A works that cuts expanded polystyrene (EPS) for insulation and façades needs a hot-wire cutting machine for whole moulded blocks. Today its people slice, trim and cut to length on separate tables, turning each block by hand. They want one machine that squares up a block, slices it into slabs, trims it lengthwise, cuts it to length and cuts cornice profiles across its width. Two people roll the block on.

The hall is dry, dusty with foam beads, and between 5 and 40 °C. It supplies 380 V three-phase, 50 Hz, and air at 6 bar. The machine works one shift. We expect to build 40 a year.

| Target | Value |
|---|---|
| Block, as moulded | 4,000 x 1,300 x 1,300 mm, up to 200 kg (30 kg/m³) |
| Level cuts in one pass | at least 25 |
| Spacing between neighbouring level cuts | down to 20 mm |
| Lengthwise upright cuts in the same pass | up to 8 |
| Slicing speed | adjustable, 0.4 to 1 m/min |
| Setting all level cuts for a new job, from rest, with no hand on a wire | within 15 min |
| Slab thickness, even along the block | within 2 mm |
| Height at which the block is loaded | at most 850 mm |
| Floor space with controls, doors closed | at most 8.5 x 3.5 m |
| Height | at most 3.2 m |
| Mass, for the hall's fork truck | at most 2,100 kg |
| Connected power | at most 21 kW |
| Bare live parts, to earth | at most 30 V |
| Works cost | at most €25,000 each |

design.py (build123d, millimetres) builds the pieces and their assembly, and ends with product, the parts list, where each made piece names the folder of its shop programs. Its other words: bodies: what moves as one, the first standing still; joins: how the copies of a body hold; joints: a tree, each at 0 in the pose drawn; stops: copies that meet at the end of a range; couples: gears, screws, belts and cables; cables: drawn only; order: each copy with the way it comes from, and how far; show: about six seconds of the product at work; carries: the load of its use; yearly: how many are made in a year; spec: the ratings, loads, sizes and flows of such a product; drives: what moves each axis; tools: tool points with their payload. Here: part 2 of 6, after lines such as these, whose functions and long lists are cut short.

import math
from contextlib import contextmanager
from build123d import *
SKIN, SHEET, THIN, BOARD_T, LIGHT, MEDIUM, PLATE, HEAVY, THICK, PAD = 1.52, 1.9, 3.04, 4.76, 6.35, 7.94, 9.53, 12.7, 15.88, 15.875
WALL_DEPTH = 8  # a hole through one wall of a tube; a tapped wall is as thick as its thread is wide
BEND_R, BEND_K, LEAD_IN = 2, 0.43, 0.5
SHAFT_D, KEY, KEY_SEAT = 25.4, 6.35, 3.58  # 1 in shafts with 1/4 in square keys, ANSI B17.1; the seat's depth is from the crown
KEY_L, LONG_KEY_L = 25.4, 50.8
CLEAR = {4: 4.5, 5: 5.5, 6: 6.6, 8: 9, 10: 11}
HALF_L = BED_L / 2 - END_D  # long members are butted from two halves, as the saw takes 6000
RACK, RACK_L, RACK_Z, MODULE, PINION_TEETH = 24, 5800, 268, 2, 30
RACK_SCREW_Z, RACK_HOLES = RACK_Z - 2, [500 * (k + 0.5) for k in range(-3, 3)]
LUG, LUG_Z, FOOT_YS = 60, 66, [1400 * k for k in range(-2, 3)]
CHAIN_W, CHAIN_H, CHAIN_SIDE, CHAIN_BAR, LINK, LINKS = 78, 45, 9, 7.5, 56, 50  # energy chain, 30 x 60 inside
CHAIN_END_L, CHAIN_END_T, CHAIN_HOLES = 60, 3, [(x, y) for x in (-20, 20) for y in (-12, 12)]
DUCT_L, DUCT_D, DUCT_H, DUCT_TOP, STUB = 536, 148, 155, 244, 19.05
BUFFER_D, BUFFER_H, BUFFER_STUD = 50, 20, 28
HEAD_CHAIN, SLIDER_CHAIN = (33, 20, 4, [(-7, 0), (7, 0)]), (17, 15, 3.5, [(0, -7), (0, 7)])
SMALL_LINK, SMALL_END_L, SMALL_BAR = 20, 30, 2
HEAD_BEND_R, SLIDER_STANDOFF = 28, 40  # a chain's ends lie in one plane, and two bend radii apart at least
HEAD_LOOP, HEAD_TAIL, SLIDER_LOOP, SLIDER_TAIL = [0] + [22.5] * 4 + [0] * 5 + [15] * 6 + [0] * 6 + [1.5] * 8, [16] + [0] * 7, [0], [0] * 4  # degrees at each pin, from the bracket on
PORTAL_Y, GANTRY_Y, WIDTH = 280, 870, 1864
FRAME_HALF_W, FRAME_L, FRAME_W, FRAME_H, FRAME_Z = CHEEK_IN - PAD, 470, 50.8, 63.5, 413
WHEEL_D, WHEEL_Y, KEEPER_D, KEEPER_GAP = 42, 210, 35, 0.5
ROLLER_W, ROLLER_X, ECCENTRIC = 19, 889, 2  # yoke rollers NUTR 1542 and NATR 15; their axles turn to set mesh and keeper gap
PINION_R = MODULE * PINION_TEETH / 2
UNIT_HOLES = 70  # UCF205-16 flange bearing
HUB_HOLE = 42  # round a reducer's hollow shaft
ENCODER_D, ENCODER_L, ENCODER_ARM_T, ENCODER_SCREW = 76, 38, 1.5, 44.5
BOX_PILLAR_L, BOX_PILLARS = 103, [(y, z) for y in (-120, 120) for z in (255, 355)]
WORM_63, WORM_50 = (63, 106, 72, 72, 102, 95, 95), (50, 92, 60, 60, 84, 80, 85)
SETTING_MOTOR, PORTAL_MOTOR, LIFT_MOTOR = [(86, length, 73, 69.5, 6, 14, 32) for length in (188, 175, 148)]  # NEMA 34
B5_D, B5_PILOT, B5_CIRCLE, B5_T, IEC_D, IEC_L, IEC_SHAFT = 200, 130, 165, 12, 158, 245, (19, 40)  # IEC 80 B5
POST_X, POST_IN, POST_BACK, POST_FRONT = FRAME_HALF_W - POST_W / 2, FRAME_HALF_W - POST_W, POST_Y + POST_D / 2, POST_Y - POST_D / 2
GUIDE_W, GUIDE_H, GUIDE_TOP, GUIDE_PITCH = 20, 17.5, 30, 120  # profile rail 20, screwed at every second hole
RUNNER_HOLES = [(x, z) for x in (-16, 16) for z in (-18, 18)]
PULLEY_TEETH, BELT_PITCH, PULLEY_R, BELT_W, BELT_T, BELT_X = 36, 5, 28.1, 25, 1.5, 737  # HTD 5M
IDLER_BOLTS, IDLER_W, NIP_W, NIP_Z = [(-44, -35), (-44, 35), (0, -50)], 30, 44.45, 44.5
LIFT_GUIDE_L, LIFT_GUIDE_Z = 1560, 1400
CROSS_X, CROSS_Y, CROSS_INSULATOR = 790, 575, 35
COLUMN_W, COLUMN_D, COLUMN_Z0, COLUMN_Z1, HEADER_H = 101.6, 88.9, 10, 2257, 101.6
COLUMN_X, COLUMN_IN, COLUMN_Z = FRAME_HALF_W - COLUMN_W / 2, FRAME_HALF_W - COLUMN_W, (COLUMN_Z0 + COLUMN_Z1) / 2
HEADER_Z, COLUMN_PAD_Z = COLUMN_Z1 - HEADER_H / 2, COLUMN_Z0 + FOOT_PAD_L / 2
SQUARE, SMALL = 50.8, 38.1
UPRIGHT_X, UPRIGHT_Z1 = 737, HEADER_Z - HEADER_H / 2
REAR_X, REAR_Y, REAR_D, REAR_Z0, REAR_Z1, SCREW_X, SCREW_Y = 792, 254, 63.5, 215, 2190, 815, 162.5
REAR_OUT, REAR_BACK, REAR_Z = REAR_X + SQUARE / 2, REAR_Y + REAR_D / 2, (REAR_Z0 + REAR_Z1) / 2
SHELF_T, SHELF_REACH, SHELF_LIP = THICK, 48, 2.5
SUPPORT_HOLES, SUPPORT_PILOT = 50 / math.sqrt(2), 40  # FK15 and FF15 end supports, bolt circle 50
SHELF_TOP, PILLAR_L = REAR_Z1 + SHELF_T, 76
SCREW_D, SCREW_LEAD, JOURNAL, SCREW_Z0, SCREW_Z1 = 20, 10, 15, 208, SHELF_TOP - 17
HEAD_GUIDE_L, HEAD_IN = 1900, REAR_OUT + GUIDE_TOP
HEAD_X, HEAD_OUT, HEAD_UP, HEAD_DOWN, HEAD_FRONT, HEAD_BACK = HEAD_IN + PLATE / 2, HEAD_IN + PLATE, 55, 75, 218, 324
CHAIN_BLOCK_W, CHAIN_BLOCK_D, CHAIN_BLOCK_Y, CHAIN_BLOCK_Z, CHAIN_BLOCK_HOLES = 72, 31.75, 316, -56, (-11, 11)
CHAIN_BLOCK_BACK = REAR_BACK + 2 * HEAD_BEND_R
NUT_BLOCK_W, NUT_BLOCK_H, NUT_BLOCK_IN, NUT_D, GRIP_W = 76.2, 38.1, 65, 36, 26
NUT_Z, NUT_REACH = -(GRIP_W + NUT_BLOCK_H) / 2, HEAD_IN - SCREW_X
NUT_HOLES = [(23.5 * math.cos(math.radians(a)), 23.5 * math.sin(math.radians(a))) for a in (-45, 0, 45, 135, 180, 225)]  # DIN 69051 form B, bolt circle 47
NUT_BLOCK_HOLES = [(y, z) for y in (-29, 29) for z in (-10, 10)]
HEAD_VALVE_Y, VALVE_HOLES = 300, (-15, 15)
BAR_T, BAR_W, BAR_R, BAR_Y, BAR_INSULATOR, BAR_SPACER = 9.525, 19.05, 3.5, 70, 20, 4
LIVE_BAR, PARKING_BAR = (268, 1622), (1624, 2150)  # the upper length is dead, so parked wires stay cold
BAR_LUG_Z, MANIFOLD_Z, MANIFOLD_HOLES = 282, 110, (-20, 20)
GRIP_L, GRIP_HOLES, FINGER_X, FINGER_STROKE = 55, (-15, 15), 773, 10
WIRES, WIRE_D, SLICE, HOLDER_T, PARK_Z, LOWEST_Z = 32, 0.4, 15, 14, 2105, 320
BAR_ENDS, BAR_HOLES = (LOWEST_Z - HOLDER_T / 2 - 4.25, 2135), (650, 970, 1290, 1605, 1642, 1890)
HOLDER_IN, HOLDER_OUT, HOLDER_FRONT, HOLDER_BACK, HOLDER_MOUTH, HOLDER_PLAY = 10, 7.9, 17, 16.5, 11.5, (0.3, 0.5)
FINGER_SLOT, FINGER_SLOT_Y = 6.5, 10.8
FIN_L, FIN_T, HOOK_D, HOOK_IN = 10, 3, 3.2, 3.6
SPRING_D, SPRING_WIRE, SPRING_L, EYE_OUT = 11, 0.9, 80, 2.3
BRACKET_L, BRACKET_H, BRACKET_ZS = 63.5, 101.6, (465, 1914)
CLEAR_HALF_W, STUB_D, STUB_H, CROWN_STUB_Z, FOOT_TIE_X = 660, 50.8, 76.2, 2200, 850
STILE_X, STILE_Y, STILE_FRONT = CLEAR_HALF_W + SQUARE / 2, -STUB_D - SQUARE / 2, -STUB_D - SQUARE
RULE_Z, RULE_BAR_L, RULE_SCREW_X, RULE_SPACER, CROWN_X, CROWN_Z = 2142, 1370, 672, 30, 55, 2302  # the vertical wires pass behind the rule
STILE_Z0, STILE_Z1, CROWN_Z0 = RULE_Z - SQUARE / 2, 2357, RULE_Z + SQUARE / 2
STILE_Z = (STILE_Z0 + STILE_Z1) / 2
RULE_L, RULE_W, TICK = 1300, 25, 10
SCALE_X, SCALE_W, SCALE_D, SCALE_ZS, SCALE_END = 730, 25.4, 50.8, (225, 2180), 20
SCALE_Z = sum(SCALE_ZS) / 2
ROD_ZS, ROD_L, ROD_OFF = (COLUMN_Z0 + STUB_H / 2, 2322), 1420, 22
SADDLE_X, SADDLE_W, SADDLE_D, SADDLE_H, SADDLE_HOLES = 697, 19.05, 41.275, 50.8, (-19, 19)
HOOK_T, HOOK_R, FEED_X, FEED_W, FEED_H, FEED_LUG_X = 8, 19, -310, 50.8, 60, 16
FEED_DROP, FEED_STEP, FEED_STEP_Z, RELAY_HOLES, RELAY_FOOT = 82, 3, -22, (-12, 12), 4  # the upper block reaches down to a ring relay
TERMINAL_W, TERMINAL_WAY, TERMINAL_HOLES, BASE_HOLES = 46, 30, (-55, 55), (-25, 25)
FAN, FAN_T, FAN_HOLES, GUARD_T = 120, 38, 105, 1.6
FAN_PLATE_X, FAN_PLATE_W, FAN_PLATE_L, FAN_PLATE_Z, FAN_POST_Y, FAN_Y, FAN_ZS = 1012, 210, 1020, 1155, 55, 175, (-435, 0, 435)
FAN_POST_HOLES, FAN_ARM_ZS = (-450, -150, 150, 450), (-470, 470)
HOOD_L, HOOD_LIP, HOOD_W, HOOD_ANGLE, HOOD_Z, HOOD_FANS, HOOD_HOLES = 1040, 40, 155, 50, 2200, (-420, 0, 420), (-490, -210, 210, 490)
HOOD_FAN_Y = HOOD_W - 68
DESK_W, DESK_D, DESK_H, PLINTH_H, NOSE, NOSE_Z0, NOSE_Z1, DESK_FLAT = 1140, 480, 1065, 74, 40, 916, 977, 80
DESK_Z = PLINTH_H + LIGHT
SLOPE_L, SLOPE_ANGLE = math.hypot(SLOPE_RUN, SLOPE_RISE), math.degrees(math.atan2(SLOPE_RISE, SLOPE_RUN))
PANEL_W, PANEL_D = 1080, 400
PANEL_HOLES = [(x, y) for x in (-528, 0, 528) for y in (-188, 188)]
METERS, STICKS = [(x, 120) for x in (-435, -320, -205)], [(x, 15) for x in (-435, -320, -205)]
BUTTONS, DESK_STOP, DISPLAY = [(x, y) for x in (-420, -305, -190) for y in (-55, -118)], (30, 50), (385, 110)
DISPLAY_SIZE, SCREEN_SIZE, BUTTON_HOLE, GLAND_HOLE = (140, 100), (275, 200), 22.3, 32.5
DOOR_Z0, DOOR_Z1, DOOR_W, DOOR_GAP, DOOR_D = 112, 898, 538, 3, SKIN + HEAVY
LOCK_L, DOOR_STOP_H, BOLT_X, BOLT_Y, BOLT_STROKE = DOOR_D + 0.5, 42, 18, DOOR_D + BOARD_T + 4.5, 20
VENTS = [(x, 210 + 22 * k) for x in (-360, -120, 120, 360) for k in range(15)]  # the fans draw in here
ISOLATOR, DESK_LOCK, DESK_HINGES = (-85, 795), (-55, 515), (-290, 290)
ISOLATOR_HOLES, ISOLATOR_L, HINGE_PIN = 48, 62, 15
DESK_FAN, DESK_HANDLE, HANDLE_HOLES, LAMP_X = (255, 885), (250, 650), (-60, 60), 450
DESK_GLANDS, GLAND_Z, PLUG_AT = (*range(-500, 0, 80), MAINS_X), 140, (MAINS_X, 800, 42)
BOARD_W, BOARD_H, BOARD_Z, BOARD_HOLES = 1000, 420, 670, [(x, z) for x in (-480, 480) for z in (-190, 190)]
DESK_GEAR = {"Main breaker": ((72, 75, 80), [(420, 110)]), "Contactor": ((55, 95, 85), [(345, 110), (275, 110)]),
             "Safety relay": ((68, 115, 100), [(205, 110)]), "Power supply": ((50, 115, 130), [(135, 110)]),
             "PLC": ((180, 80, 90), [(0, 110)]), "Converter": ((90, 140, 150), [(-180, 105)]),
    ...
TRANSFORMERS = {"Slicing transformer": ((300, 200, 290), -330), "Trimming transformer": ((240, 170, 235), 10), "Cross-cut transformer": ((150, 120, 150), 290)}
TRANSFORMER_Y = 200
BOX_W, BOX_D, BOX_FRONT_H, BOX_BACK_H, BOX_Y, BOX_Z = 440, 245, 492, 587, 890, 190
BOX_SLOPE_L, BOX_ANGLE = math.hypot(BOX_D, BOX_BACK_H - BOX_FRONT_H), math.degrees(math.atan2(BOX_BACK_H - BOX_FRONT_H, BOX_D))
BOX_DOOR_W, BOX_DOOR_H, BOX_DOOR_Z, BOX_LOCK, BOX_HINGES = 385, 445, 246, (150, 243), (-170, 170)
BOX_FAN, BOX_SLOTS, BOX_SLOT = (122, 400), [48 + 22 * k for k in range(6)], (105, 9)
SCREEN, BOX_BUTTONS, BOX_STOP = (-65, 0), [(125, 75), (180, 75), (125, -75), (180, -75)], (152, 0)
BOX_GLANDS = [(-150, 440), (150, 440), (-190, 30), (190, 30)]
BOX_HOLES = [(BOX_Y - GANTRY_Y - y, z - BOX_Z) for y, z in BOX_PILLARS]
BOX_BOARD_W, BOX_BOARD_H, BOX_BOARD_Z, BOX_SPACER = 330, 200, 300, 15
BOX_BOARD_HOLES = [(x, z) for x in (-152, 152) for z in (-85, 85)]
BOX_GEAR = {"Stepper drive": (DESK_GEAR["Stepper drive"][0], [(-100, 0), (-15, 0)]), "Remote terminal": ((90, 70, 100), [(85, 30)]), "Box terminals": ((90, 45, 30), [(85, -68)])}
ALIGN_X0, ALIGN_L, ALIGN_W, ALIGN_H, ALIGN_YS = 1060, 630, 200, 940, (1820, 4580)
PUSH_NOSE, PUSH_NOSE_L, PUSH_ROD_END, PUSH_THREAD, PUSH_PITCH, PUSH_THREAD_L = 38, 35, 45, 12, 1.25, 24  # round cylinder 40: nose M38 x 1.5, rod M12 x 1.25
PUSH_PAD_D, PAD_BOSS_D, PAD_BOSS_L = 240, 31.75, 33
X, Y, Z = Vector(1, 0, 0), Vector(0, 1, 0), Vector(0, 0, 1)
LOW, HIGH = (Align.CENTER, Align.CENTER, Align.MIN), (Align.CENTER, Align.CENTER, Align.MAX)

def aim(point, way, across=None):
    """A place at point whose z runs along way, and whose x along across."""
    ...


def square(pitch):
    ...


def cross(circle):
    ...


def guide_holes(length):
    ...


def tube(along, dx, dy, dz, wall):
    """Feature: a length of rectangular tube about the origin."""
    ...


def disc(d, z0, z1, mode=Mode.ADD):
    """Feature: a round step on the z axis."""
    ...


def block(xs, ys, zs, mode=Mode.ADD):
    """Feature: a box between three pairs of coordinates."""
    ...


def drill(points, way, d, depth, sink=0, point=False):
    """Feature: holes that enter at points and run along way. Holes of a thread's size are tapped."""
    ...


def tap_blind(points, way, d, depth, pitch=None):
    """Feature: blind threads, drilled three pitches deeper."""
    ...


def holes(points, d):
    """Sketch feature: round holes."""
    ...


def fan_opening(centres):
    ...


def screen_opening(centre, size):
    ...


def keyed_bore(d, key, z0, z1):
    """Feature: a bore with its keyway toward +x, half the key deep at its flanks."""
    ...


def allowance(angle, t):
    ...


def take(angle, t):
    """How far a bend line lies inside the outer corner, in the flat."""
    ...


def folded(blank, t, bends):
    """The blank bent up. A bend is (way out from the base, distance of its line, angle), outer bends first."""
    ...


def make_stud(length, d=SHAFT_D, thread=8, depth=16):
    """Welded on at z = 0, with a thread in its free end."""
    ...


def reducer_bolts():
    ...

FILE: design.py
IDLER_SHOULDER, IDLER_JOURNAL = POST_IN - LIGHT - BELT_X - IDLER_W / 2 - 1, IDLER_W + 1.8


def make_idler_axle():
    with BuildPart() as axle:
        disc(SHAFT_D, 0, IDLER_SHOULDER)
        disc(JOURNAL - 0.02, IDLER_SHOULDER, IDLER_SHOULDER + IDLER_JOURNAL)
        chamfer(axle.edges().sort_by(Axis.Z)[-1], LEAD_IN)
        tap_blind([(0, 0, IDLER_SHOULDER + IDLER_JOURNAL)], -Z, 6, 14)
    return axle.part


LUG_REACH = 22


def make_wire_lug():
    with BuildPart() as lug:
        with BuildSketch(Plane.XZ):
            with Locations((7 - (LUG_REACH + 7) / 2, 0)):
                RectangleRounded(LUG_REACH + 7, 14, 3)
            holes([(0, 0)], CLEAR[5])
            holes([(HOOK_IN - LUG_REACH, 0)], HOOK_D)
        extrude(amount=THIN / 2, both=True)
    return lug.part


# ================================================================ main gantry
def make_column(side):
    with BuildPart() as column:
        tube("z", COLUMN_W, COLUMN_D, COLUMN_Z1 - COLUMN_Z0, 5)
        drill([(-side * COLUMN_W / 2, BAR_Y - COLUMN_D / 2, z - COLUMN_Z) for z in BAR_ENDS + BAR_HOLES], X * side, 5, WALL_DEPTH)
        if side < 0:
            drill([(x, COLUMN_D / 2, MANIFOLD_Z - COLUMN_Z) for x in MANIFOLD_HOLES], -Y, 4, WALL_DEPTH)
    return column.part


def make_right_column():
    return make_column(1)


def make_left_column():
    return make_column(-1)


def make_header():
    with BuildPart() as header:
        tube("x", 2 * COLUMN_IN, COLUMN_D, HEADER_H, 4)
        drill([(x, COLUMN_D / 2, HOOD_Z + HOOD_LIP - 12 - HEADER_Z) for x in HOOD_HOLES], -Y, 4, WALL_DEPTH)
        drill([(x, COLUMN_D / 2, SCALE_ZS[1] - HEADER_Z) for x in (-SCALE_X, SCALE_X)], -Y, 4, WALL_DEPTH)
    return header.part


def make_upright():
    """Stands close inside a column, under the header; the wires run behind it."""
    with BuildPart() as upright:
        tube("z", SQUARE, SQUARE, UPRIGHT_Z1 - COLUMN_Z0, 4)
    return upright.part


def make_rear_post():
    """The head's guide lies on its outer face, the chain's fixed end on its back."""
    with BuildPart() as post:
        tube("z", SQUARE, REAR_D, REAR_Z1 - REAR_Z0, 5)
        drill([(SQUARE / 2, 0, z) for z in guide_holes(HEAD_GUIDE_L)], -X, 5, WALL_DEPTH)
        drill([(x, REAR_D / 2, z) for x, z in HEAD_CHAIN[3]], -Y, 4, WALL_DEPTH)
    return post.part


def make_screw_shelf():
    """Carries an end support and the rear post; the ball screw comes in sideways through the slot."""
    inner, outer = REAR_X - SQUARE / 2 - SHELF_LIP - SCREW_X, REAR_OUT + SHELF_LIP - SCREW_X
    front, back = COLUMN_D - SCREW_Y, REAR_BACK + SHELF_LIP - SCREW_Y
    with BuildPart() as shelf:
        with BuildSketch() as outline:
            Polygon((inner, front), (SHELF_REACH, front), (SHELF_REACH, SHELF_REACH), (outer, SHELF_REACH), (outer, back), (inner, back), align=None)
            fillet([v for v in outline.vertices() if v.Y > 0], 6)
            Rectangle(SHELF_REACH, SCREW_D + 2, align=(Align.MIN, Align.CENTER), mode=Mode.SUBTRACT)
            holes([(0, 0)], SUPPORT_PILOT + 0.5)
            holes(square(SUPPORT_HOLES), 5)
            holes(square(SETTING_MOTOR[3]), CLEAR[6])
        extrude(amount=SHELF_T / 2, both=True)
    return shelf.part


def make_pillar(d, length, thread):
    with BuildPart() as pillar:
        disc(d, 0, length)
        chamfer(pillar.edges().filter_by(GeomType.CIRCLE), 0.5)
        tap_blind([(0, 0, 0)], Z, thread, 2.5 * thread)
        tap_blind([(0, 0, length)], -Z, thread, 2.5 * thread)
    return pillar.part


def make_short_pillar():
    return make_pillar(14.287, PILLAR_L, 6)


def make_box_pillar():
    return make_pillar(SHAFT_D, BOX_PILLAR_L, 8)


def make_motor_plate():
    with BuildPart() as plate:
        with BuildSketch():
            RectangleRounded(100, 100, 8)
            holes([(0, 0)], SETTING_MOTOR[2] + 0.4)
            holes(square(SETTING_MOTOR[3]), CLEAR[6])
        extrude(amount=MEDIUM)
    return plate.part


def make_head_plate():
    """About its runner, outside the rear post; an arm reaches forward to the nut block."""
    front, back, tip = HEAD_FRONT - REAR_Y, HEAD_BACK - REAR_Y, SCREW_Y - NUT_BLOCK_W / 2 - REAR_Y
    low, high = NUT_Z - NUT_BLOCK_H / 2, NUT_Z + NUT_BLOCK_H / 2
    with BuildPart() as plate:
        with BuildSketch(Plane.YZ) as outline:
            Polygon((tip, low), (front, low), (front, -HEAD_DOWN), (back, -HEAD_DOWN), (back, HEAD_UP), (front, HEAD_UP), (front, high), (tip, high), align=None)
            fillet(outline.vertices(), 5)
            holes(RUNNER_HOLES + [(CHAIN_BLOCK_Y - REAR_Y, CHAIN_BLOCK_Z + z) for z in CHAIN_BLOCK_HOLES], CLEAR[5])
            holes([(SCREW_Y - REAR_Y + y, NUT_Z + z) for y, z in NUT_BLOCK_HOLES], CLEAR[6])
            holes([(HEAD_VALVE_Y - REAR_Y, z) for z in VALVE_HOLES], 4)
        extrude(amount=PLATE / 2, both=True)
    return plate.part


def make_chain_block():
    """About its screws in the head plate. It holds the moving end of a head's chain behind the post, and passes over the fixed run."""
    back = CHAIN_BLOCK_BACK - CHAIN_BLOCK_Y
    with BuildPart() as chain_block:
        block((-CHAIN_BLOCK_W, 0), (back - CHAIN_BLOCK_D, back), (-SMALL / 2, SMALL / 2))
        tap_blind([(0, 0, z) for z in CHAIN_BLOCK_HOLES], -X, 5, 12)
        tap_blind([(REAR_X - HEAD_IN + x, back, z) for x, z in HEAD_CHAIN[3]], -Y, 4, 8)
    return chain_block.part


def make_nut_block():
    """About the ball screw; the finger's cylinder lies on its inner end."""
    with BuildPart() as nut_block:
        block((-NUT_BLOCK_IN, NUT_REACH), (-NUT_BLOCK_W / 2, NUT_BLOCK_W / 2), (-NUT_BLOCK_H / 2, NUT_BLOCK_H / 2))
        drill([(0, 0, -NUT_BLOCK_H / 2)], Z, NUT_D + 0.5, NUT_BLOCK_H, sink=NUT_D + 0.5 + 2 * LEAD_IN)
        tap_blind([(x, y, -NUT_BLOCK_H / 2) for x, y in NUT_HOLES], Z, 6, 13)
        tap_blind([(NUT_REACH, y, z) for y, z in NUT_BLOCK_HOLES], -X, 6, 14)
        tap_blind([(FINGER_X + x - SCREW_X, 0, NUT_BLOCK_H / 2) for x in GRIP_HOLES], -Z, 4, 11)
    return nut_block.part


FINGER_PROFILE = [(0, 0), (5.5, 0), (6, 0.5), (6, 28), (3.1, 28), (3.1, 36), (2, 38), (0, 38)]


def make_finger():  # insulates the head from the live holder
    with BuildPart() as finger:
        with BuildSketch(Plane.XZ):
            Polygon(*FINGER_PROFILE, align=None)
        revolve(axis=Axis.Z)
        tap_blind([(0, 0, 0)], Z, 6, 13.5)
    return finger.part


def make_bar(ends):
    """The holders run on it in contact grease; its z is the column's."""
    on_it = lambda zs: [(-BAR_T / 2, 0, z) for z in zs if ends[0] < z < ends[1]]
    with BuildPart() as bar:
        with BuildSketch(Plane.XY.offset(ends[0])):
            RectangleRounded(BAR_T, BAR_W, BAR_R)
        extrude(amount=ends[1] - ends[0])
        chamfer(bar.edges().group_by(Axis.Z)[-1 if ends == LIVE_BAR else 0], LEAD_IN)  # leads holders and plungers from one bar onto the other
        drill(on_it(BAR_HOLES), X, CLEAR[5], BAR_T, sink=11.2)
        drill(on_it(BAR_ENDS), X, CLEAR[5], BAR_T)  # these screws' heads stop the holders
        if ends == LIVE_BAR:
            drill(on_it([BAR_LUG_Z]), X, 8, BAR_T)
    return bar.part


def make_contact_bar():
    return make_bar(LIVE_BAR)


def make_parking_bar():
    return make_bar(PARKING_BAR)


def outline_wire_holder():
    with BuildSketch() as outline:
        with Locations(((HOLDER_OUT - HOLDER_IN) / 2, (HOLDER_BACK - HOLDER_FRONT) / 2)):
            RectangleRounded(HOLDER_IN + HOLDER_OUT, HOLDER_FRONT + HOLDER_BACK, 2)
        with Locations((-HOLDER_IN, 0)):
            Rectangle(2 * FIN_L, FIN_T)
        fillet([v for v in outline.vertices() if abs(v.X + HOLDER_IN) < 0.01 and abs(v.Y) < FIN_T], 3.5)
        RectangleRounded(BAR_T + HOLDER_PLAY[0], BAR_W + HOLDER_PLAY[1], BAR_R, mode=Mode.SUBTRACT)
        Rectangle(2 * HOLDER_OUT, HOLDER_MOUTH, align=(Align.MIN, Align.CENTER), mode=Mode.SUBTRACT)
    return outline.sketch


def make_wire_holder():  # slides on the contact bar; its fin takes the wire or the spring
    with BuildPart() as holder:
        extrude(outline_wire_holder(), amount=HOLDER_T / 2, both=True)
        drill([(HOOK_IN - HOLDER_IN - FIN_L, -FIN_T / 2, 0)], Y, HOOK_D, FIN_T)
        drill([(0, -HOLDER_FRONT, 0)], Y, 6, HOLDER_FRONT)
        # the finger's slot is open to both sides, so it needs no aligning, and close to the bar, so the holder doesn't cock
        block((-HOLDER_IN, HOLDER_OUT), (FINGER_SLOT_Y, HOLDER_BACK), (-FINGER_SLOT / 2, FINGER_SLOT / 2), Mode.SUBTRACT)
    return holder.part


def make_terminal_bracket():
    """Projects forward from an upright."""
    with BuildPart() as bracket:
        tube("y", SQUARE, BRACKET_L, BRACKET_H, 3)
    return bracket.part


def make_bracket_end():
    """Closes a bracket, and reaches inward to carry the terminal block, about which it is drawn."""
    with BuildPart() as end:
        with BuildSketch():
            with Locations((SQUARE / 2, 0)):
                RectangleRounded(2 * SQUARE - 2, BRACKET_H - 2, 5)
            holes([(0, y) for y in BASE_HOLES], 5)
        extrude(amount=LIGHT)
    return end.part


def make_frame_bracket():  # ties the feet of column and upright to the lower rod's frame
    with BuildPart() as bracket:
        tube("x", FOOT_TIE_X - CLEAR_HALF_W, STUB_D, STUB_H, 3)
    return bracket.part


def make_saddle_post():
    with BuildPart() as post:
        tube("z", SQUARE, SQUARE, STUB_H, 5)
        drill([(SADDLE_X - STILE_X, -SQUARE / 2, z) for z in SADDLE_HOLES], Y, 5, WALL_DEPTH)
    return post.part


def make_crown_stub():
    with BuildPart() as stub:
        tube("y", SQUARE, STUB_D, STUB_H, 3)
    return stub.part


def make_stile(side):
    """An end post of the crown."""
    with BuildPart() as stile:
        tube("z", SQUARE, SQUARE, STILE_Z1 - STILE_Z0, 5)
        drill([(side * (SADDLE_X - STILE_X), -SQUARE / 2, ROD_ZS[1] + z - STILE_Z) for z in SADDLE_HOLES], Y, 5, WALL_DEPTH)
        drill([(side * (RULE_SCREW_X - STILE_X), -SQUARE / 2, RULE_Z - STILE_Z)], Y, 5, WALL_DEPTH)
    return stile.part


def make_right_stile():
    return make_stile(1)


def make_left_stile():
    return make_stile(-1)


def make_scale_stay():  # holds a scale bar's foot behind the wires
    return make_stud(COLUMN_D - SQUARE, STUB, 4, 10)


def make_terminal_base():  # its screws are sunk under the block; those of the block are tapped into it
    with BuildPart() as base:
        Box(SQUARE, 140, HEAVY, align=LOW)
        drill([(0, y, HEAVY) for y in BASE_HOLES], -Z, CLEAR[5], HEAVY, sink=11.2)
        drill([(0, y, HEAVY) for y in TERMINAL_HOLES], -Z, 5, HEAVY)
    return base.part


def make_frame_rail():
    with BuildPart() as rail:
        tube("x", 2 * CLEAR_HALF_W, SQUARE, SQUARE, 4)
    return rail.part


def make_crown_post():
    with BuildPart() as post:
        tube("z", SQUARE, SQUARE, STILE_Z1 - CROWN_Z0, 5)
    return post.part


def make_crown_rail():
    with BuildPart() as rail:
        tube("x", CLEAR_HALF_W - CROWN_X - SQUARE / 2, SMALL, SMALL, 3)
    return rail.part


def make_rule_bar():
    with BuildPart() as bar:
        tube("x", RULE_BAR_L, SMALL, SMALL, 2)
        drill([(x, SMALL / 2, 0) for x in (-RULE_SCREW_X, RULE_SCREW_X)], -Y, CLEAR[5], 4)
        drill([(x, -SMALL / 2, 0) for x in (-RULE_SCREW_X, RULE_SCREW_X)], Y, 9.5, 4)  # for screw and key
    return bar.part


def make_scale_bar():
    with BuildPart() as bar:
        tube("z", SCALE_W, SCALE_D, SCALE_ZS[1] - SCALE_ZS[0] + 2 * SCALE_END, 2)
        drill([(0, -SCALE_D / 2, z - SCALE_Z) for z in SCALE_ZS], Y, CLEAR[4], 4)
        drill([(0, SCALE_D / 2, z - SCALE_Z) for z in SCALE_ZS], -Y, 9, 4)  # for screw and key
    return bar.part


def ticks():
    """Place and length of the rule's ticks."""
    return [(TICK * k - RULE_L / 2, 16 if k % 10 == 0 else 11 if k % 5 == 0 else 7) for k in range(RULE_L // TICK + 1)]


def flat_rule():
    with BuildSketch() as blank:
        RectangleRounded(RULE_L + 20, RULE_W + 3, 2)
    return blank.sketch, SKIN, []


def make_rule():
    with BuildPart() as rule:
        extrude(flat_rule()[0], amount=SKIN)
        with BuildSketch(Plane.XY.offset(SKIN)):
            add([Pos(x, (RULE_W - length) / 2) * Rectangle(0.3, length, mode=Mode.PRIVATE) for x, length in ticks()])
        extrude(amount=-0.3, mode=Mode.SUBTRACT)
    return rule.part


def make_hanger_rod():
    with BuildPart() as rod:
        Cylinder(SHAFT_D / 2, ROD_L, rotation=(0, 90, 0))
    return rod.part


def make_rod_saddle():  # insulates a hanger rod, about which it is drawn
    front = ROD_OFF - SADDLE_D
    with BuildPart() as saddle:
        block((-SADDLE_W / 2, SADDLE_W / 2), (front, ROD_OFF), (-SADDLE_H / 2, SADDLE_H / 2))
        drill([(SADDLE_W / 2, 0, 0)], -X, SHAFT_D + 0.1, SADDLE_W, sink=SHAFT_D + 0.1 + 2 * LEAD_IN)
        drill([(0, front, z) for z in SADDLE_HOLES], Y, CLEAR[5], SADDLE_D)
        drill([(0, front, 0)], Y, 5, -front)
    return saddle.part


def feed(drop):
    """Feature: a block about its rod, with a set screw and a lead's screw on top. It is left bare, as it carries the current."""
    block((-FEED_W / 2, FEED_W / 2), (-SMALL / 2, SMALL / 2), (-drop, FEED_H / 2))
    drill([(FEED_W / 2, 0, 0)], -X, SHAFT_D + 0.1, FEED_W, sink=SHAFT_D + 0.1 + 2 * LEAD_IN)
    drill([(0, 0, FEED_H / 2)], -Z, 6, FEED_H / 2)
    tap_blind([(FEED_LUG_X, 0, FEED_H / 2)], -Z, 6, 10.5)


def make_feed_clamp():
    with BuildPart() as clamp:
        feed(FEED_H / 2)
    return clamp.part


def make_feed_block():
    with BuildPart() as feed_block:
        feed(FEED_DROP)
        for side in (-1, 1):  # room for the spring of a hanger that is set against the block
            block((side * FEED_W / 2, side * (FEED_W / 2 - FEED_STEP)), (-SMALL / 2, SMALL / 2), (-FEED_DROP, FEED_STEP_Z), Mode.SUBTRACT)
        tap_blind([(x, 0, -FEED_DROP) for x in RELAY_HOLES], Z, 4, 10)
    return feed_block.part


def outline_wire_hanger():
    """Across the rod, y away from the block. The eye is in line with the rod, so the wire's pull doesn't turn a loosened hanger."""
    with BuildSketch() as outline:
        Circle(HOOK_R)
        Rectangle(FIN_T, HOOK_R + FIN_L, align=(Align.CENTER, Align.MAX))
        fillet([v for v in outline.vertices() if -HOOK_R < v.Y < -HOOK_R / 2], 3.5)
        holes([(0, 0)], SHAFT_D + 0.1)
    return outline.sketch


def make_wire_hanger():
    with BuildPart() as hanger:
        extrude(outline_wire_hanger(), amount=HOOK_T / 2, both=True)
        drill([(FIN_T / 2, HOOK_IN - HOOK_R - FIN_L, 0)], -X, HOOK_D, FIN_T)
        drill([(0, HOOK_R, 0)], -Y, 4, HOOK_R)
    return hanger.part


def make_fan_post():
    with BuildPart() as post:
        tube("z", SQUARE, SMALL, FAN_PLATE_L, 4)
        drill([(SQUARE / 2, 0, z) for z in FAN_POST_HOLES], -X, 4, WALL_DEPTH)
    return post.part


def make_fan_arm():
    with BuildPart() as arm:
        tube("x", FAN_PLATE_X - SQUARE - FRAME_HALF_W, SMALL, SQUARE, 3)
    return arm.part


def make_fan_plate():
    with BuildPart() as plate:
        with BuildSketch(Plane.YZ) as outline:
            with Locations((-SMALL / 2, 0)):
                Rectangle(FAN_PLATE_W, FAN_PLATE_L, align=(Align.MIN, Align.CENTER))
            fillet(outline.vertices().group_by(Axis.X)[-1], 40)
            fan_opening([(FAN_Y - FAN_POST_Y, z) for z in FAN_ZS])
            holes([(0, z) for z in FAN_POST_HOLES], CLEAR[4])
        extrude(amount=SHEET / 2, both=True)
    return plate.part


def flat_fan_hood():
    """The lip lies below y = 0, the fans' face above."""
    line = -take(HOOD_ANGLE, SHEET)
    fans = [(x, HOOD_FAN_Y + 2 * line) for x in HOOD_FANS]
    with BuildSketch() as blank:
        with Locations((0, -HOOD_LIP)):
            RectangleRounded(HOOD_L, HOOD_LIP + HOOD_FAN_Y + 2 * line, 8, align=(Align.CENTER, Align.MIN))
        with Locations(fans):
            RectangleRounded(FAN + 16, FAN + 16, 15)
        holes([(x, 12 - HOOD_LIP) for x in HOOD_HOLES], CLEAR[4])
        fan_opening(fans)
    return blank.sketch, SHEET, [(Y, line, HOOD_ANGLE)]


def make_fan_hood():
    with BuildPart() as hood:
        add(folded(*flat_fan_hood()))
    return hood.part


# ================================================================ cabinets
def flat_plinth():
    """Half the plinth: a long side below y = 0, a short one above."""
    line = -take(90, SHEET)
    with BuildSketch() as blank:
        with Locations((0, SHEET - DESK_W)):
            Rectangle(PLINTH_H, DESK_W - SHEET + DESK_D + 2 * line, align=(Align.CENTER, Align.MIN))
    return blank.sketch, SHEET, [(Y, line, 90)]


def make_plinth():
    with BuildPart() as plinth:
        add(folded(*flat_plinth()))
    return plinth.part


def transformer_holes(size):
    return [(a * size[0] * 0.35, b * (size[1] / 2 + 12)) for a, b in square(2)]


def make_desk_floor():
    with BuildPart() as floor:
        with BuildSketch():
            RectangleRounded(DESK_W, DESK_D, 3, align=(Align.CENTER, Align.MIN))
            holes([(at + x, TRANSFORMER_Y + y) for size, at in TRANSFORMERS.values() for x, y in transformer_holes(size)], 6)
        extrude(amount=LIGHT)
    return floor.part


def on_side(w, d, y, z):
    """Where a point of a cabinet's right side lies in the flat of its shell."""
    return w / 2 + d - y - 2 * take(90, SKIN), z


def shell_bends(w):
    return [(way, w / 2 - take(90, SKIN), 90) for way in (X, -X)]


def flat_desk_shell():
    side = [(0, DESK_Z), (0, NOSE_Z0), (-NOSE, NOSE_Z0), (-NOSE, NOSE_Z1), (DESK_D - DESK_FLAT, DESK_H)]
    right = [on_side(DESK_W, DESK_D, y, z) for y, z in side]
    fan, grips = on_side(DESK_W, DESK_D, *DESK_FAN), [on_side(DESK_W, DESK_D, DESK_HANDLE[0] + y, DESK_HANDLE[1]) for y in HANDLE_HOLES]
    with BuildSketch() as blank:
        Polygon(*right, *[(-x, z) for x, z in right[::-1]], align=None)
        fan_opening([fan, (-fan[0], fan[1])])
        holes([(s * x, z) for x, z in grips for s in (-1, 1)], CLEAR[5])
        holes([(x, GLAND_Z) for x in DESK_GLANDS], GLAND_HOLE)
        with Locations(VENTS):
            SlotOverall(*BOX_SLOT, mode=Mode.SUBTRACT)
        holes([(x, BOARD_Z + z) for x, z in BOARD_HOLES], CLEAR[6])
    return blank.sketch, SKIN, shell_bends(DESK_W)

def make_desk_shell():
    with BuildPart() as shell:
        add(folded(*flat_desk_shell()))
    return shell.part


def flat_desk_top():
    """y runs down the slope from its upper edge; the outer face is the underside."""
    back, knee, square_bend = take(SLOPE_ANGLE, SKIN), take(90 - SLOPE_ANGLE, SKIN), take(90, SKIN)
    first = SLOPE_L - knee
    second = first + NOSE_Z1 - NOSE_Z0 - knee - square_bend
    start, end = 2 * back - DESK_FLAT + SKIN, second + NOSE + SKIN - square_bend
    with BuildSketch() as blank:
        with Locations((0, start)):
            RectangleRounded(DESK_W - 2 * SKIN, end - start, 2.5, align=(Align.CENTER, Align.MIN))
        with Locations((0, SLOPE_L / 2)):
            RectangleRounded(PANEL_W - 48, PANEL_D - 48, 5, mode=Mode.SUBTRACT)
            holes(PANEL_HOLES, 3.2)
        holes([(LAMP_X, 2 * back - DESK_FLAT / 2)], BUTTON_HOLE)
    return blank.sketch, SKIN, [(Y, second, 90), (Y, first, 90 - SLOPE_ANGLE), (-Y, -back, SLOPE_ANGLE)]


def make_desk_top():
    with BuildPart() as top:
        add(folded(*flat_desk_top()))
    return top.part


def make_desk_front():
    with BuildPart() as front:
        with BuildSketch(Plane.XZ):
            with Locations((0, DESK_Z)):
                Rectangle(DESK_W - 2 * SKIN, NOSE_Z0 - DESK_Z, align=(Align.CENTER, Align.MIN))
            with Locations((0, (DOOR_Z0 + DOOR_Z1) / 2)):
                RectangleRounded(2 * DOOR_W + 3 * DOOR_GAP, DOOR_Z1 - DOOR_Z0 + 2 * DOOR_GAP, 2, mode=Mode.SUBTRACT)
        extrude(amount=-SKIN)
    return front.part


def make_desk_panel():
    with BuildPart() as panel:
        with BuildSketch():
            RectangleRounded(PANEL_W, PANEL_D, 4)
            holes(PANEL_HOLES, CLEAR[4])
            holes(METERS + STICKS + BUTTONS + [DESK_STOP], BUTTON_HOLE)
            screen_opening(DISPLAY, DISPLAY_SIZE)
        extrude(amount=SKIN)
    return panel.part


def flat_door(w, h, openings=(), screws=()):
    """A tray about its middle, as seen from inside."""
    inset, half = take(90, SKIN), allowance(90, SKIN) / 2
    with BuildSketch() as blank:
        Rectangle(w + 2 * DOOR_D - 4 * inset, h - 2 * inset - 2 * half - 1)
        Rectangle(w - 2 * inset - 2 * half - 1, h + 2 * DOOR_D - 4 * inset)
        for points, d in ((openings, BUTTON_HOLE), (screws, CLEAR[4])):
            if points:
                holes(points, d)
    return blank.sketch, SKIN, [(way, size / 2 - inset, 90) for way, size in ((X, w), (-X, w), (Y, h), (-Y, h))]


DOOR_X, DOOR_Z = (DOOR_W + DOOR_GAP) / 2, (DOOR_Z0 + DOOR_Z1) / 2


def flat_left_door():
    isolator, lock = [(-DOOR_X - x, z - DOOR_Z) for x, z in (ISOLATOR, DESK_LOCK)]
    return flat_door(DOOR_W, DOOR_Z1 - DOOR_Z0, [isolator, lock], [(isolator[0] + a, isolator[1] + b) for a, b in square(ISOLATOR_HOLES)])


def flat_right_door():
    return flat_door(DOOR_W, DOOR_Z1 - DOOR_Z0)


def flat_box_door():
    return flat_door(BOX_DOOR_W, BOX_DOOR_H, [(-BOX_LOCK[0], BOX_LOCK[1] - BOX_DOOR_Z)])


def make_left_door():
    with BuildPart() as door:
        add(folded(*flat_left_door()))
    return door.part


def make_right_door():
    with BuildPart() as door:
        add(folded(*flat_right_door()))
    return door.part


def make_box_door():
    with BuildPart() as door:
        add(folded(*flat_box_door()))
    return door.part


def make_door_stop():
    with BuildPart() as stop:
        with BuildSketch(Plane.XZ):
            Rectangle(60, DOOR_STOP_H, align=(Align.CENTER, Align.MIN))
        extrude(amount=-BOARD_T)
    return stop.part


def make_keeper_block():  # packs out a door frame to the depth of its door
    with BuildPart() as keeper:
        Box(50, HEAVY, HEAVY)
    return keeper.part


def make_box_brace():  # spreads the pillars' load over the box's back
    with BuildPart() as brace:
        with BuildSketch():
            with Locations((BOX_Y - GANTRY_Y, sum(z for _, z in BOX_HOLES) / len(BOX_HOLES))):
                RectangleRounded(290, 140, 8)
            holes(BOX_HOLES, CLEAR[8])
        extrude(amount=BOARD_T)
    return brace.part


def gear_holes(size):
    return [(0, side * (size[2] / 2 + 7)) for side in (-1, 1)]


def make_board(w, h, fixings, screw, gear):
    """A mounting plate, as seen from the door."""
    with BuildPart() as board:
        with BuildSketch(Plane.XZ):
            RectangleRounded(w, h, 5)
            holes(fixings, CLEAR[screw])
            holes([(x + a, z + b) for size, places in gear.values() for x, z in places for a, b in gear_holes(size)], 4)
        extrude(amount=BOARD_T)
    return board.part


def make_desk_board():
    return make_board(BOARD_W, BOARD_H, BOARD_HOLES, 6, DESK_GEAR)


def make_box_board():
    return make_board(BOX_BOARD_W, BOX_BOARD_H, BOX_BOARD_HOLES, 4, BOX_GEAR)


def flat_box_shell():
    corner = on_side(BOX_W, BOX_D, BOX_D - 5, BOX_BACK_H - 5 * math.tan(math.radians(BOX_ANGLE)))
    right = [on_side(BOX_W, BOX_D, 0, 0), on_side(BOX_W, BOX_D, 0, BOX_FRONT_H), corner]
    with BuildSketch() as blank:
        Polygon(*right, *[(-x, z) for x, z in right[::-1]], align=None)
        fan_opening([on_side(BOX_W, BOX_D, *BOX_FAN)])
        with Locations([on_side(BOX_W, BOX_D, BOX_D / 2 - 8, z) for z in BOX_SLOTS]):
            SlotOverall(*BOX_SLOT, mode=Mode.SUBTRACT)
        holes(BOX_HOLES, CLEAR[8])
        holes(BOX_GLANDS, GLAND_HOLE)
        holes([(x, BOX_BOARD_Z + z) for x, z in BOX_BOARD_HOLES], CLEAR[4])
    return blank.sketch, SKIN, shell_bends(BOX_W)


def make_box_shell():
    with BuildPart() as shell:
        add(folded(*flat_box_shell()))
    return shell.part


def make_box_floor():
    with BuildPart() as floor:
        with BuildSketch():
            RectangleRounded(BOX_W, BOX_D, 3, align=(Align.CENTER, Align.MIN))
        extrude(amount=-SKIN)
    return floor.part


def make_box_front():
    with BuildPart() as front:
        with BuildSketch(Plane.XZ):
            Rectangle(BOX_W - 2 * SKIN, BOX_FRONT_H, align=(Align.CENTER, Align.MIN))
            with Locations((0, BOX_DOOR_Z)):
                RectangleRounded(BOX_DOOR_W + 2 * DOOR_GAP, BOX_DOOR_H + 2 * DOOR_GAP, 2, mode=Mode.SUBTRACT)
        extrude(amount=-SKIN)
    return front.part


def make_box_top():
    with BuildPart() as top:
        with BuildSketch():
            RectangleRounded(BOX_W, BOX_SLOPE_L, 3)
            screen_opening(SCREEN, SCREEN_SIZE)
            holes(BOX_BUTTONS + [BOX_STOP], BUTTON_HOLE)
        extrude(amount=SKIN)
    return top.part


# ================================================================ alignment frames
def make_aligner_post():
    with BuildPart() as post:
        tube("z", SQUARE, SQUARE, ALIGN_H - 2 * SQUARE, 2.5)
    return post.part


def make_aligner_rail():
    with BuildPart() as rail:
        tube("x", ALIGN_L, SQUARE, SQUARE, 2.5)
    return rail.part


def make_aligner_tie():
    with BuildPart() as tie:
        tube("y", SQUARE, ALIGN_W - 2 * SQUARE, SQUARE, 2.5)
    return tie.part


def make_anchor_lug():  # an M12 floor anchor through each takes the push; the anchors, which end in the floor, are left off
    with BuildPart() as lug:
        with BuildSketch():
            Rectangle(LUG, ALIGN_W - 2 * SQUARE)
            holes([(0, 0)], 13.5)
        extrude(amount=PLATE)
    return lug.part


def make_cylinder_plate():
    with BuildPart() as plate:
        with BuildSketch(Plane.YZ):
            Rectangle(ALIGN_W - 2 * SQUARE, 80)
            holes([(0, 0)], PUSH_NOSE + 0.5)
        extrude(amount=MEDIUM / 2, both=True)
    return plate.part


def make_push_pad():  # 14 kPa on the heaviest block
    with BuildPart() as pad:
        disc(PUSH_PAD_D, 0, BOARD_T)
    return pad.part


def make_pad_boss():
    with BuildPart() as boss:
        disc(PAD_BOSS_D, 0, PAD_BOSS_L)
        tap_blind([(0, 0, 0)], Z, PUSH_THREAD, PUSH_THREAD_L + 1, PUSH_PITCH)
    return boss.part


# ================================================================ bought: fasteners
def hex_socket(af, top, depth):
    with BuildSketch(Plane.XY.offset(top), mode=Mode.PRIVATE) as socket:
        RegularPolygon(af / 2, 6, major_radius=False)
    extrude(socket.sketch, amount=-depth, mode=Mode.SUBTRACT)


def hexagon(af, z0, z1):
    with BuildSketch(Plane.XY.offset(z0), mode=Mode.PRIVATE) as flats:
        RegularPolygon(af / 2, 6, major_radius=False)
    extrude(flats.sketch, amount=z1 - z0)


def make_cap_screw(d, length):  # ISO 4762
    head, key = {4: (7, 3), 5: (8.5, 4), 6: (10, 5), 8: (13, 6), 10: (16, 8)}[d]
    with BuildPart() as screw:
        disc(head, 0, d)
        disc(d, -length, 0)
        hex_socket(key, d, 0.55 * d)
    return screw.part


def make_button_screw(d, length):  # ISO 7380
    head, high, key = {4: (7.6, 2.2, 2.5), 5: (9.5, 2.75, 3), 6: (10.5, 3.3, 4), 8: (14, 4.4, 5), 10: (17.5, 5.5, 6)}[d]
    with BuildPart() as screw:
        with BuildSketch(Plane.XZ):
            with BuildLine():
                Polyline((0.65 * key, high), (0, high), (0, -length), (d / 2, -length), (d / 2, 0), (head / 2, 0), (head / 2, 0.15 * high))
                RadiusArc((head / 2, 0.15 * high), (0.65 * key, high), -0.6 * head)
            make_face()
        revolve(axis=Axis.Z)
        hex_socket(key, high, 0.6 * high)
    return screw.part


def make_flat_screw(d, length):  # ISO 10642
    with BuildPart() as screw:
        Cone(d / 2, 1.12 * d, 0.62 * d, align=HIGH)
        disc(d, -length, 0)
        hex_socket({5: 3, 6: 4}[d], 0, 0.4 * d)
    return screw.part


def make_hex_bolt(d, length):  # ISO 4017
    with BuildPart() as bolt:
        hexagon({10: 16}[d], 0, 0.64 * d)
        disc(d, -length, 0)
    return bolt.part


def make_set_screw(d, length):  # ISO 4026
    with BuildPart() as screw:
        disc(d, -length, 0)
        chamfer(screw.edges().sort_by(Axis.Z)[0], 0.12 * d)
        hex_socket(d / 2, 0, 0.4 * length)
    return screw.part


def make_panel_screw():
    with BuildPart() as screw:
        disc(8, 0, 3.1)
        fillet(screw.edges().sort_by(Axis.Z)[-1], 1.5)
        disc(4.2, -9.5, 0)
    return screw.part


def make_nut(d, af, high):
    with BuildPart() as nut:
        hexagon(af, 0, high)
        disc(d, 0, high, Mode.SUBTRACT)
    return nut.part


def make_foot_nut():
    return make_nut(16, 24, 14.8)


def make_panel_nut():
    return make_nut(22, 27, 6)


def make_switch_nut():
    return make_nut(12, 17, 4)


def make_gland_nut():
    return make_nut(32, 36, 5)


def make_cylinder_nut():
    return make_nut(PUSH_NOSE, 46, 8)


def make_screw_lock_nut():
    return make_nut(JOURNAL, 22, 10)


def make_rivet_nut():
    """Drawn before its neck folds behind the wall"""
    with BuildPart() as nut:
        Cone(3.5, 4, 0.5, align=HIGH)
        disc(7, -12, -0.5)
        disc(5, -12, 0, Mode.SUBTRACT)
        disc(5.6, -6.5, 0, Mode.SUBTRACT)
    return nut.part


def make_washer(bore, d, t):
    with BuildPart() as washer:
        disc(d, 0, t)
        disc(bore, 0, t, Mode.SUBTRACT)
    return washer.part


def make_idler_washer():
    return make_washer(6.4, 18, 1.6)


def make_shoe_washer():
    return make_washer(5.3, 15, 1.2)


def make_bar_spacer():
    return make_washer(5.3, 10, BAR_SPACER)


def make_rule_spacer():
    return make_washer(5.3, 10, RULE_SPACER)


def make_board_spacer():
    return make_nut(4, 7, BOX_SPACER)


def make_chain_standoff():
    with BuildPart() as standoff:
        hexagon(7, 0, SLIDER_STANDOFF)
        disc(4, -8, 0)
        drill([(0, 0, SLIDER_STANDOFF)], -Z, 4, 9)
    return standoff.part


def make_key(length=KEY_L):
    with BuildPart() as key:
        with BuildSketch():
            SlotOverall(length - 0.02, KEY - 0.02)
        extrude(amount=KEY)
    return key.part


def make_spring_plunger():
    """The pin's flat end lies at the origin."""
    with BuildPart() as plunger:
        disc(6, 1, 15)
        disc(2.7, 0, 1)
        hex_socket(3, 15, 2.5)
    return plunger.part


def make_wire_spring():
    """From the middle of one eye to that of the other; the coils are drawn as a cylinder"""
    with BuildPart() as spring:
        disc(SPRING_D, 4.8, SPRING_L - 4.8)
        with Locations((0, 0, 0), (0, 0, SPRING_L)):
            Torus((SPRING_D - SPRING_WIRE) / 2, SPRING_WIRE / 2, rotation=(90, 0, 0))
    return spring.part


def make_insulator(length):
    with BuildPart() as insulator:
        hexagon(16, 0, 6)
        disc(17, 6, length)
        disc(5, -6, 0)
        drill([(0, 0, length)], -Z, 5, 12)
    return insulator.part


def make_bar_insulator():
    return make_insulator(BAR_INSULATOR)


def make_wire_insulator():
    return make_insulator(CROSS_INSULATOR)


def make_levelling_foot():
    with BuildPart() as foot:
        disc(54, 0, 12)
        chamfer(foot.edges().sort_by(Axis.Z)[-1], 5)
        hexagon(19, 12, 22)
        disc(16, 22, 100)
    return foot.part


def make_buffer():
    with BuildPart() as buffer:
        disc(BUFFER_D, 0, BUFFER_H)
        fillet(buffer.edges().sort_by(Axis.Z)[-1], 3)
        disc(10, -BUFFER_STUD, 0)
    return buffer.part


# ================================================================ bought: guides and drives
def make_rack():
    """Drawn to its pitch line, without teeth, and as one length"""
    with BuildPart() as rack:
        block((-RACK / 2, RACK / 2), (-RACK_L / 2, RACK_L / 2), (-RACK / 2, RACK / 2 - MODULE))
        seats = [(-RACK / 2, side * HALF_L / 2 + y, RACK_SCREW_Z - RACK_Z) for side in (-1, 1) for y in RACK_HOLES]
        drill(seats, X, CLEAR[6], RACK)
        drill(seats, X, 11, 7)
    return rack.part


def make_pinion():
    with BuildPart() as pinion:
        disc(45, 0, 12)
        disc(2 * PINION_R - 0.1, 12, 32)
        keyed_bore(SHAFT_D, KEY, 0, 32)
        drill([(0, 0, 6)], -X, 6, 23)
    return pinion.part


def make_roller_ring():
    """A yoke roller's inner ring with its side washers."""
    with BuildPart() as ring:
        disc(20, 0, ROLLER_W)
        for face in (0, ROLLER_W - 2.5):
            disc(27, face, face + 2.5)
        disc(JOURNAL, 0, ROLLER_W, Mode.SUBTRACT)
    return ring.part


def make_roller(d):
    with BuildPart() as roller:
        disc(d, 0.5, ROLLER_W - 0.5)
        disc(20.1, 0, ROLLER_W, Mode.SUBTRACT)
        for face in (0, ROLLER_W - 2.6):
            disc(27.1, face, face + 2.6, Mode.SUBTRACT)
    return roller.part


def make_track_wheel():
    return make_roller(WHEEL_D)


def make_keeper_roller():
    return make_roller(KEEPER_D)


def make_chain_end():
    """The bracket at an energy chain's end; its base lies on z = 0."""
    with BuildPart() as end:
        Box(CHAIN_W, CHAIN_END_L, CHAIN_H, align=LOW)
        with Locations((0, 0, CHAIN_END_T)):
            Box(CHAIN_W - 2 * CHAIN_SIDE, CHAIN_END_L, CHAIN_H, align=LOW, mode=Mode.SUBTRACT)
        drill([(x, y, 0) for x, y in CHAIN_HOLES], Z, CLEAR[4], CHAIN_END_T)
    return end.part


def make_energy_chain():
    """The fixed end and the links that never leave the tray; those that roll are drawn with the cables"""
    start, inside = CHAIN_END_L / 2, CHAIN_W / 2 - CHAIN_SIDE
    with BuildPart() as chain:
        block((-CHAIN_W / 2, CHAIN_W / 2), (start, start + LINKS * LINK), (0, CHAIN_H))
        block((-inside, inside), (start, start + LINKS * LINK), (CHAIN_BAR, CHAIN_H - CHAIN_BAR), Mode.SUBTRACT)
        with Locations([(0, start + LINK * k, 0) for k in range(1, LINKS)]):
            Box(2 * inside, LINK / 2, CHAIN_H, align=LOW, mode=Mode.SUBTRACT)
        add(make_chain_end())
    return chain.part


def chain_pins(size, turns):
    """The pins of a small chain, whose bracket lies on y = 0. It leaves downward, and turns toward +y."""
    pins = [Pos(0, size[1] / 2, -SMALL_END_L / 2)]
    for turn in turns:
        pins.append(pins[-1] * Rot(turn, 0, 0) * Pos(0, 0, -SMALL_LINK))
    return pins


def make_small_link(size, outer):
    """Above its lower pin. Inner and outer links take turns."""
    w, h, wall, _ = size
    half, high = w / 2 - (0 if outer else wall / 2), h - 1
    with BuildPart() as link:
        with BuildSketch(Plane.YZ):
            with Locations((0, SMALL_LINK / 2)):
                SlotCenterToCenter(SMALL_LINK, high, rotation=90)
            holes([(0, 0), (0, SMALL_LINK)], h / 3)
        extrude(amount=half, both=True)
        Box(2 * half - wall, 2 * h, 4 * SMALL_LINK, mode=Mode.SUBTRACT)
        with Locations([(0, side * (high - SMALL_BAR) / 2, SMALL_LINK / 2) for side in (-1, 1)]):
            Box(2 * half, SMALL_BAR, SMALL_LINK / 2.5)
    return link.part


def make_small_chain(size, turns):
    """An end bracket and the links that follow it, as they hang at rest; the others are drawn with the cables"""
    w, h, wall, screws = size
    links = [make_small_link(size, outer) for outer in (True, False)]
    with BuildPart() as chain:
        block((-w / 2, w / 2), (0, h), (-SMALL_END_L / 2, SMALL_END_L / 2))
        block((wall - w / 2, w / 2 - wall), (SMALL_BAR, h), (-SMALL_END_L / 2, SMALL_END_L / 2), Mode.SUBTRACT)
        drill([(x, 0, z) for x, z in screws], Y, CLEAR[4], SMALL_BAR)
        add([pin * links[n % 2] for n, pin in enumerate(chain_pins(size, turns)) if n])
    return chain.part


def make_head_chain():
    return make_small_chain(HEAD_CHAIN, HEAD_LOOP[:1])


def make_head_chain_end():
    return make_small_chain(HEAD_CHAIN, HEAD_TAIL)


def make_slider_chain():
    return make_small_chain(SLIDER_CHAIN, SLIDER_LOOP)


def make_slider_chain_end():
    return make_small_chain(SLIDER_CHAIN, SLIDER_TAIL)


def make_bearing_housing():
    with BuildPart() as housing:
        with BuildSketch():
            RectangleRounded(95, 95, 12.5)
            holes(square(UNIT_HOLES), 12)
        extrude(amount=14)
        with Locations((0, 0, 14)):
            Cone(34, 31, 13, align=LOW)
        disc(34.1, 0, 27, Mode.SUBTRACT)
        disc(44.1, 8.4, 23.6, Mode.SUBTRACT)
    return housing.part


def make_bearing_ring():
    with BuildPart() as ring:
        disc(34, 1.7, 36)
        disc(44, 8.5, 23.5)
        disc(SHAFT_D + 0.02, 0, 36, Mode.SUBTRACT)
        drill([(0, 0, 31.5)], -X, 6, 18)
    return ring.part


def make_worm_housing(size, motor):
    """The output lies on z, the worm along y at x = the centre distance; the motor stands at +y."""
    centres, width, half, below, above, face, circle = size
    with BuildPart() as housing:
        with BuildSketch():
            with Locations(((above - below) / 2, 0)):
                RectangleRounded(above + below, 2 * half, 14)
        extrude(amount=width / 2 - 6, both=True)
        disc(circle + 18, -width / 2, width / 2)
        with BuildSketch(Plane(aim((centres, half, 0), Y))):
            Circle(32)
        extrude(amount=face - half - 12)
        with BuildSketch(Plane(aim((centres, face, 0), Y))):
            if motor:
                RectangleRounded(motor[0] + 4, motor[0] + 4, 6)
                holes(square(motor[3]), motor[4])
            else:
                Circle(B5_D / 2)
                holes(square(B5_CIRCLE / math.sqrt(2)), 10)
        extrude(amount=-12)
        drill([(centres, face, 0)], -Y, (motor[2] if motor else B5_PILOT) + 0.05, 4)
        drill([(centres, face, 0)], -Y, 26, 6)
        drill([(centres, face - 5.9, 0)], -Y, 30.1, face + half - 13.9)
        disc(40.1, -width / 2, width / 2, Mode.SUBTRACT)
        disc(2 * centres - 29.9, -12.1, 12.1, Mode.SUBTRACT)
        drill([(x, y, width / 2) for x, y in worm_holes(size)], -Z, 8, 14)
        drill([(x, y, -width / 2) for x, y in worm_holes(size)], Z, 8, 14)
    return housing.part


def worm_holes(size):
    return cross(size[6]) if size == WORM_63 else reducer_bolts()


def make_worm_wheel(size):
    with BuildPart() as wheel:
        disc(40, -size[1] / 2, size[1] / 2)
        disc(2 * size[0] - 30.2, -12, 12)
        keyed_bore(SHAFT_D, KEY, -size[1] / 2, size[1] / 2)
    return wheel.part


def make_worm(size, shaft):
    """On z, from the motor's face."""
    with BuildPart() as worm:
        disc(30, 6, size[5] + size[2] - 8.1)
        keyed_bore(shaft[0], 5 if shaft[0] < 17 else 6, 0, shaft[1] + 2)
    return worm.part


def make_gantry_reducer():
    return make_worm_housing(WORM_63, None)


def make_gantry_worm_wheel():
    return make_worm_wheel(WORM_63)


def make_gantry_worm():
    return make_worm(WORM_63, IEC_SHAFT)


def make_portal_reducer():
    return make_worm_housing(WORM_63, PORTAL_MOTOR)


def make_portal_worm_wheel():
    return make_worm_wheel(WORM_63)


def make_portal_worm():
    return make_worm(WORM_63, PORTAL_MOTOR[5:])


def make_lift_reducer():
    return make_worm_housing(WORM_50, LIFT_MOTOR)


def make_lift_worm_wheel():
    return make_worm_wheel(WORM_50)


def make_lift_worm():
    return make_worm(WORM_50, LIFT_MOTOR[5:])


def make_stepper(motor):
    """The flange's face lies on z = 0, the case below it; the encoder's cap ends it."""
    frame, length, pilot, pitch, screw, shaft, _ = motor
    with BuildPart() as case:
        with BuildSketch():
            RectangleRounded(frame, frame, 5)
            holes(square(pitch), CLEAR[screw])
        extrude(amount=-10)
        with BuildSketch(Plane.XY.offset(-10)):
            Rectangle(frame, frame)
            with Locations(square(frame)):
                RectangleRounded(frame - pitch + 2 * screw + 2, frame - pitch + 2 * screw + 2, screw, mode=Mode.SUBTRACT)
        extrude(amount=32 - length)
        disc(0.85 * frame, -length, 22 - length)
        fillet(case.edges().sort_by(Axis.Z)[0], 5)
        block((-14, 14), (frame / 2, frame / 2 + 12), (26 - length, 50 - length))  # keyed socket for power and encoder
        disc(pilot, 0, 1.6)
        disc(shaft + 0.1, -15, 1.6, Mode.SUBTRACT)
        disc(0.55 * frame + 0.2, 34.9 - length, -14.9, Mode.SUBTRACT)
    return case.part


def make_rotor(d, length, shaft):
    key = 5 if shaft[0] < 17 else 6
    with BuildPart() as rotor:
        disc(d, 35 - length, -15)
        disc(shaft[0], -15, shaft[1])
        block((0, shaft[0] / 2 + key / 2 - 0.5), (-key / 2, key / 2), (8, shaft[1] - 1))
    return rotor.part


def make_setting_motor():
    return make_stepper(SETTING_MOTOR)


def make_setting_rotor():
    return make_rotor(0.55 * SETTING_MOTOR[0], SETTING_MOTOR[1], SETTING_MOTOR[5:])


def make_portal_motor():
    return make_stepper(PORTAL_MOTOR)


def make_portal_rotor():
    return make_rotor(0.55 * PORTAL_MOTOR[0], PORTAL_MOTOR[1], PORTAL_MOTOR[5:])


def make_lift_motor():
    return make_stepper(LIFT_MOTOR)


def make_lift_rotor():
    return make_rotor(0.55 * LIFT_MOTOR[0], LIFT_MOTOR[1], LIFT_MOTOR[5:])


def make_encoder():
    """Its spring arm lies on z = 0, against the reducer; the socket is toward +x."""
    with BuildPart() as case:
        with BuildSketch():
            SlotOverall(WORM_63[6] + 20, 20, rotation=90)
            holes(cross(WORM_63[6])[2:], CLEAR[8])
        extrude(amount=ENCODER_ARM_T)
        disc(ENCODER_D, ENCODER_ARM_T, ENCODER_L)
        block((0, ENCODER_D / 2 + 8), (-6, 6), (14, 26))
        disc(38.1, 0, ENCODER_L, Mode.SUBTRACT)
        disc(HUB_HOLE, 0, 2, Mode.SUBTRACT)
        disc(50.1, 14.9, 25.1, Mode.SUBTRACT)
    return case.part


def make_encoder_hub():
    with BuildPart() as hub:
        disc(38, 2.5, 50)
        disc(50, 15, 25)
        disc(SHAFT_D + 0.02, 0, 50, Mode.SUBTRACT)
        drill([(0, 0, ENCODER_SCREW)], -X, 6, 20)
    return hub.part


def make_gantry_motor():
    with BuildPart() as motor:
        with BuildSketch():
            Circle(B5_D / 2)
            holes(square(B5_CIRCLE / math.sqrt(2)), 12)
        extrude(amount=-B5_T)
        disc(B5_PILOT, 0, 3.5)
        disc(125, 70 - IEC_L, -B5_T)
        with Locations((0, 0, -115)):
            with PolarLocations(IEC_D / 2 - 11, 20):
                Box(22, 3, 120)
        disc(IEC_D, -IEC_L, 70 - IEC_L)  # fan cowl
        fillet(motor.edges().sort_by(Axis.Z)[0], 14)
        block((-45, 45), (55, 125), (-160, -70))  # terminal box
        disc(IEC_SHAFT[0] + 0.1, -15, 3.5, Mode.SUBTRACT)
        disc(72.2, 34.9 - IEC_L, -14.9, Mode.SUBTRACT)
    return motor.part


def make_gantry_rotor():
    return make_rotor(72, IEC_L, IEC_SHAFT)


def guide_section(play):
    """The profile rail across its length, on y = 0."""
    w, waist, h = GUIDE_W / 2 + play, 7.3 + play, GUIDE_H + play
    half = [(w, 0), (w, 8), (waist, 10), (waist, 12), (w, 14), (w, h)]
    return half + [(-x, y) for x, y in half[::-1]]


def make_guide(length):
    with BuildPart() as guide:
        with BuildSketch():
            Polygon(*guide_section(0), align=None)
        extrude(amount=length / 2, both=True)
        seats = [(0, GUIDE_H, z) for z in guide_holes(length)]
        drill(seats, -Y, 6, GUIDE_H)
        drill(seats, -Y, 9.5, 8.5)
    return guide.part


def make_lift_guide():
    return make_guide(LIFT_GUIDE_L)


def make_head_guide():
    return make_guide(HEAD_GUIDE_L)
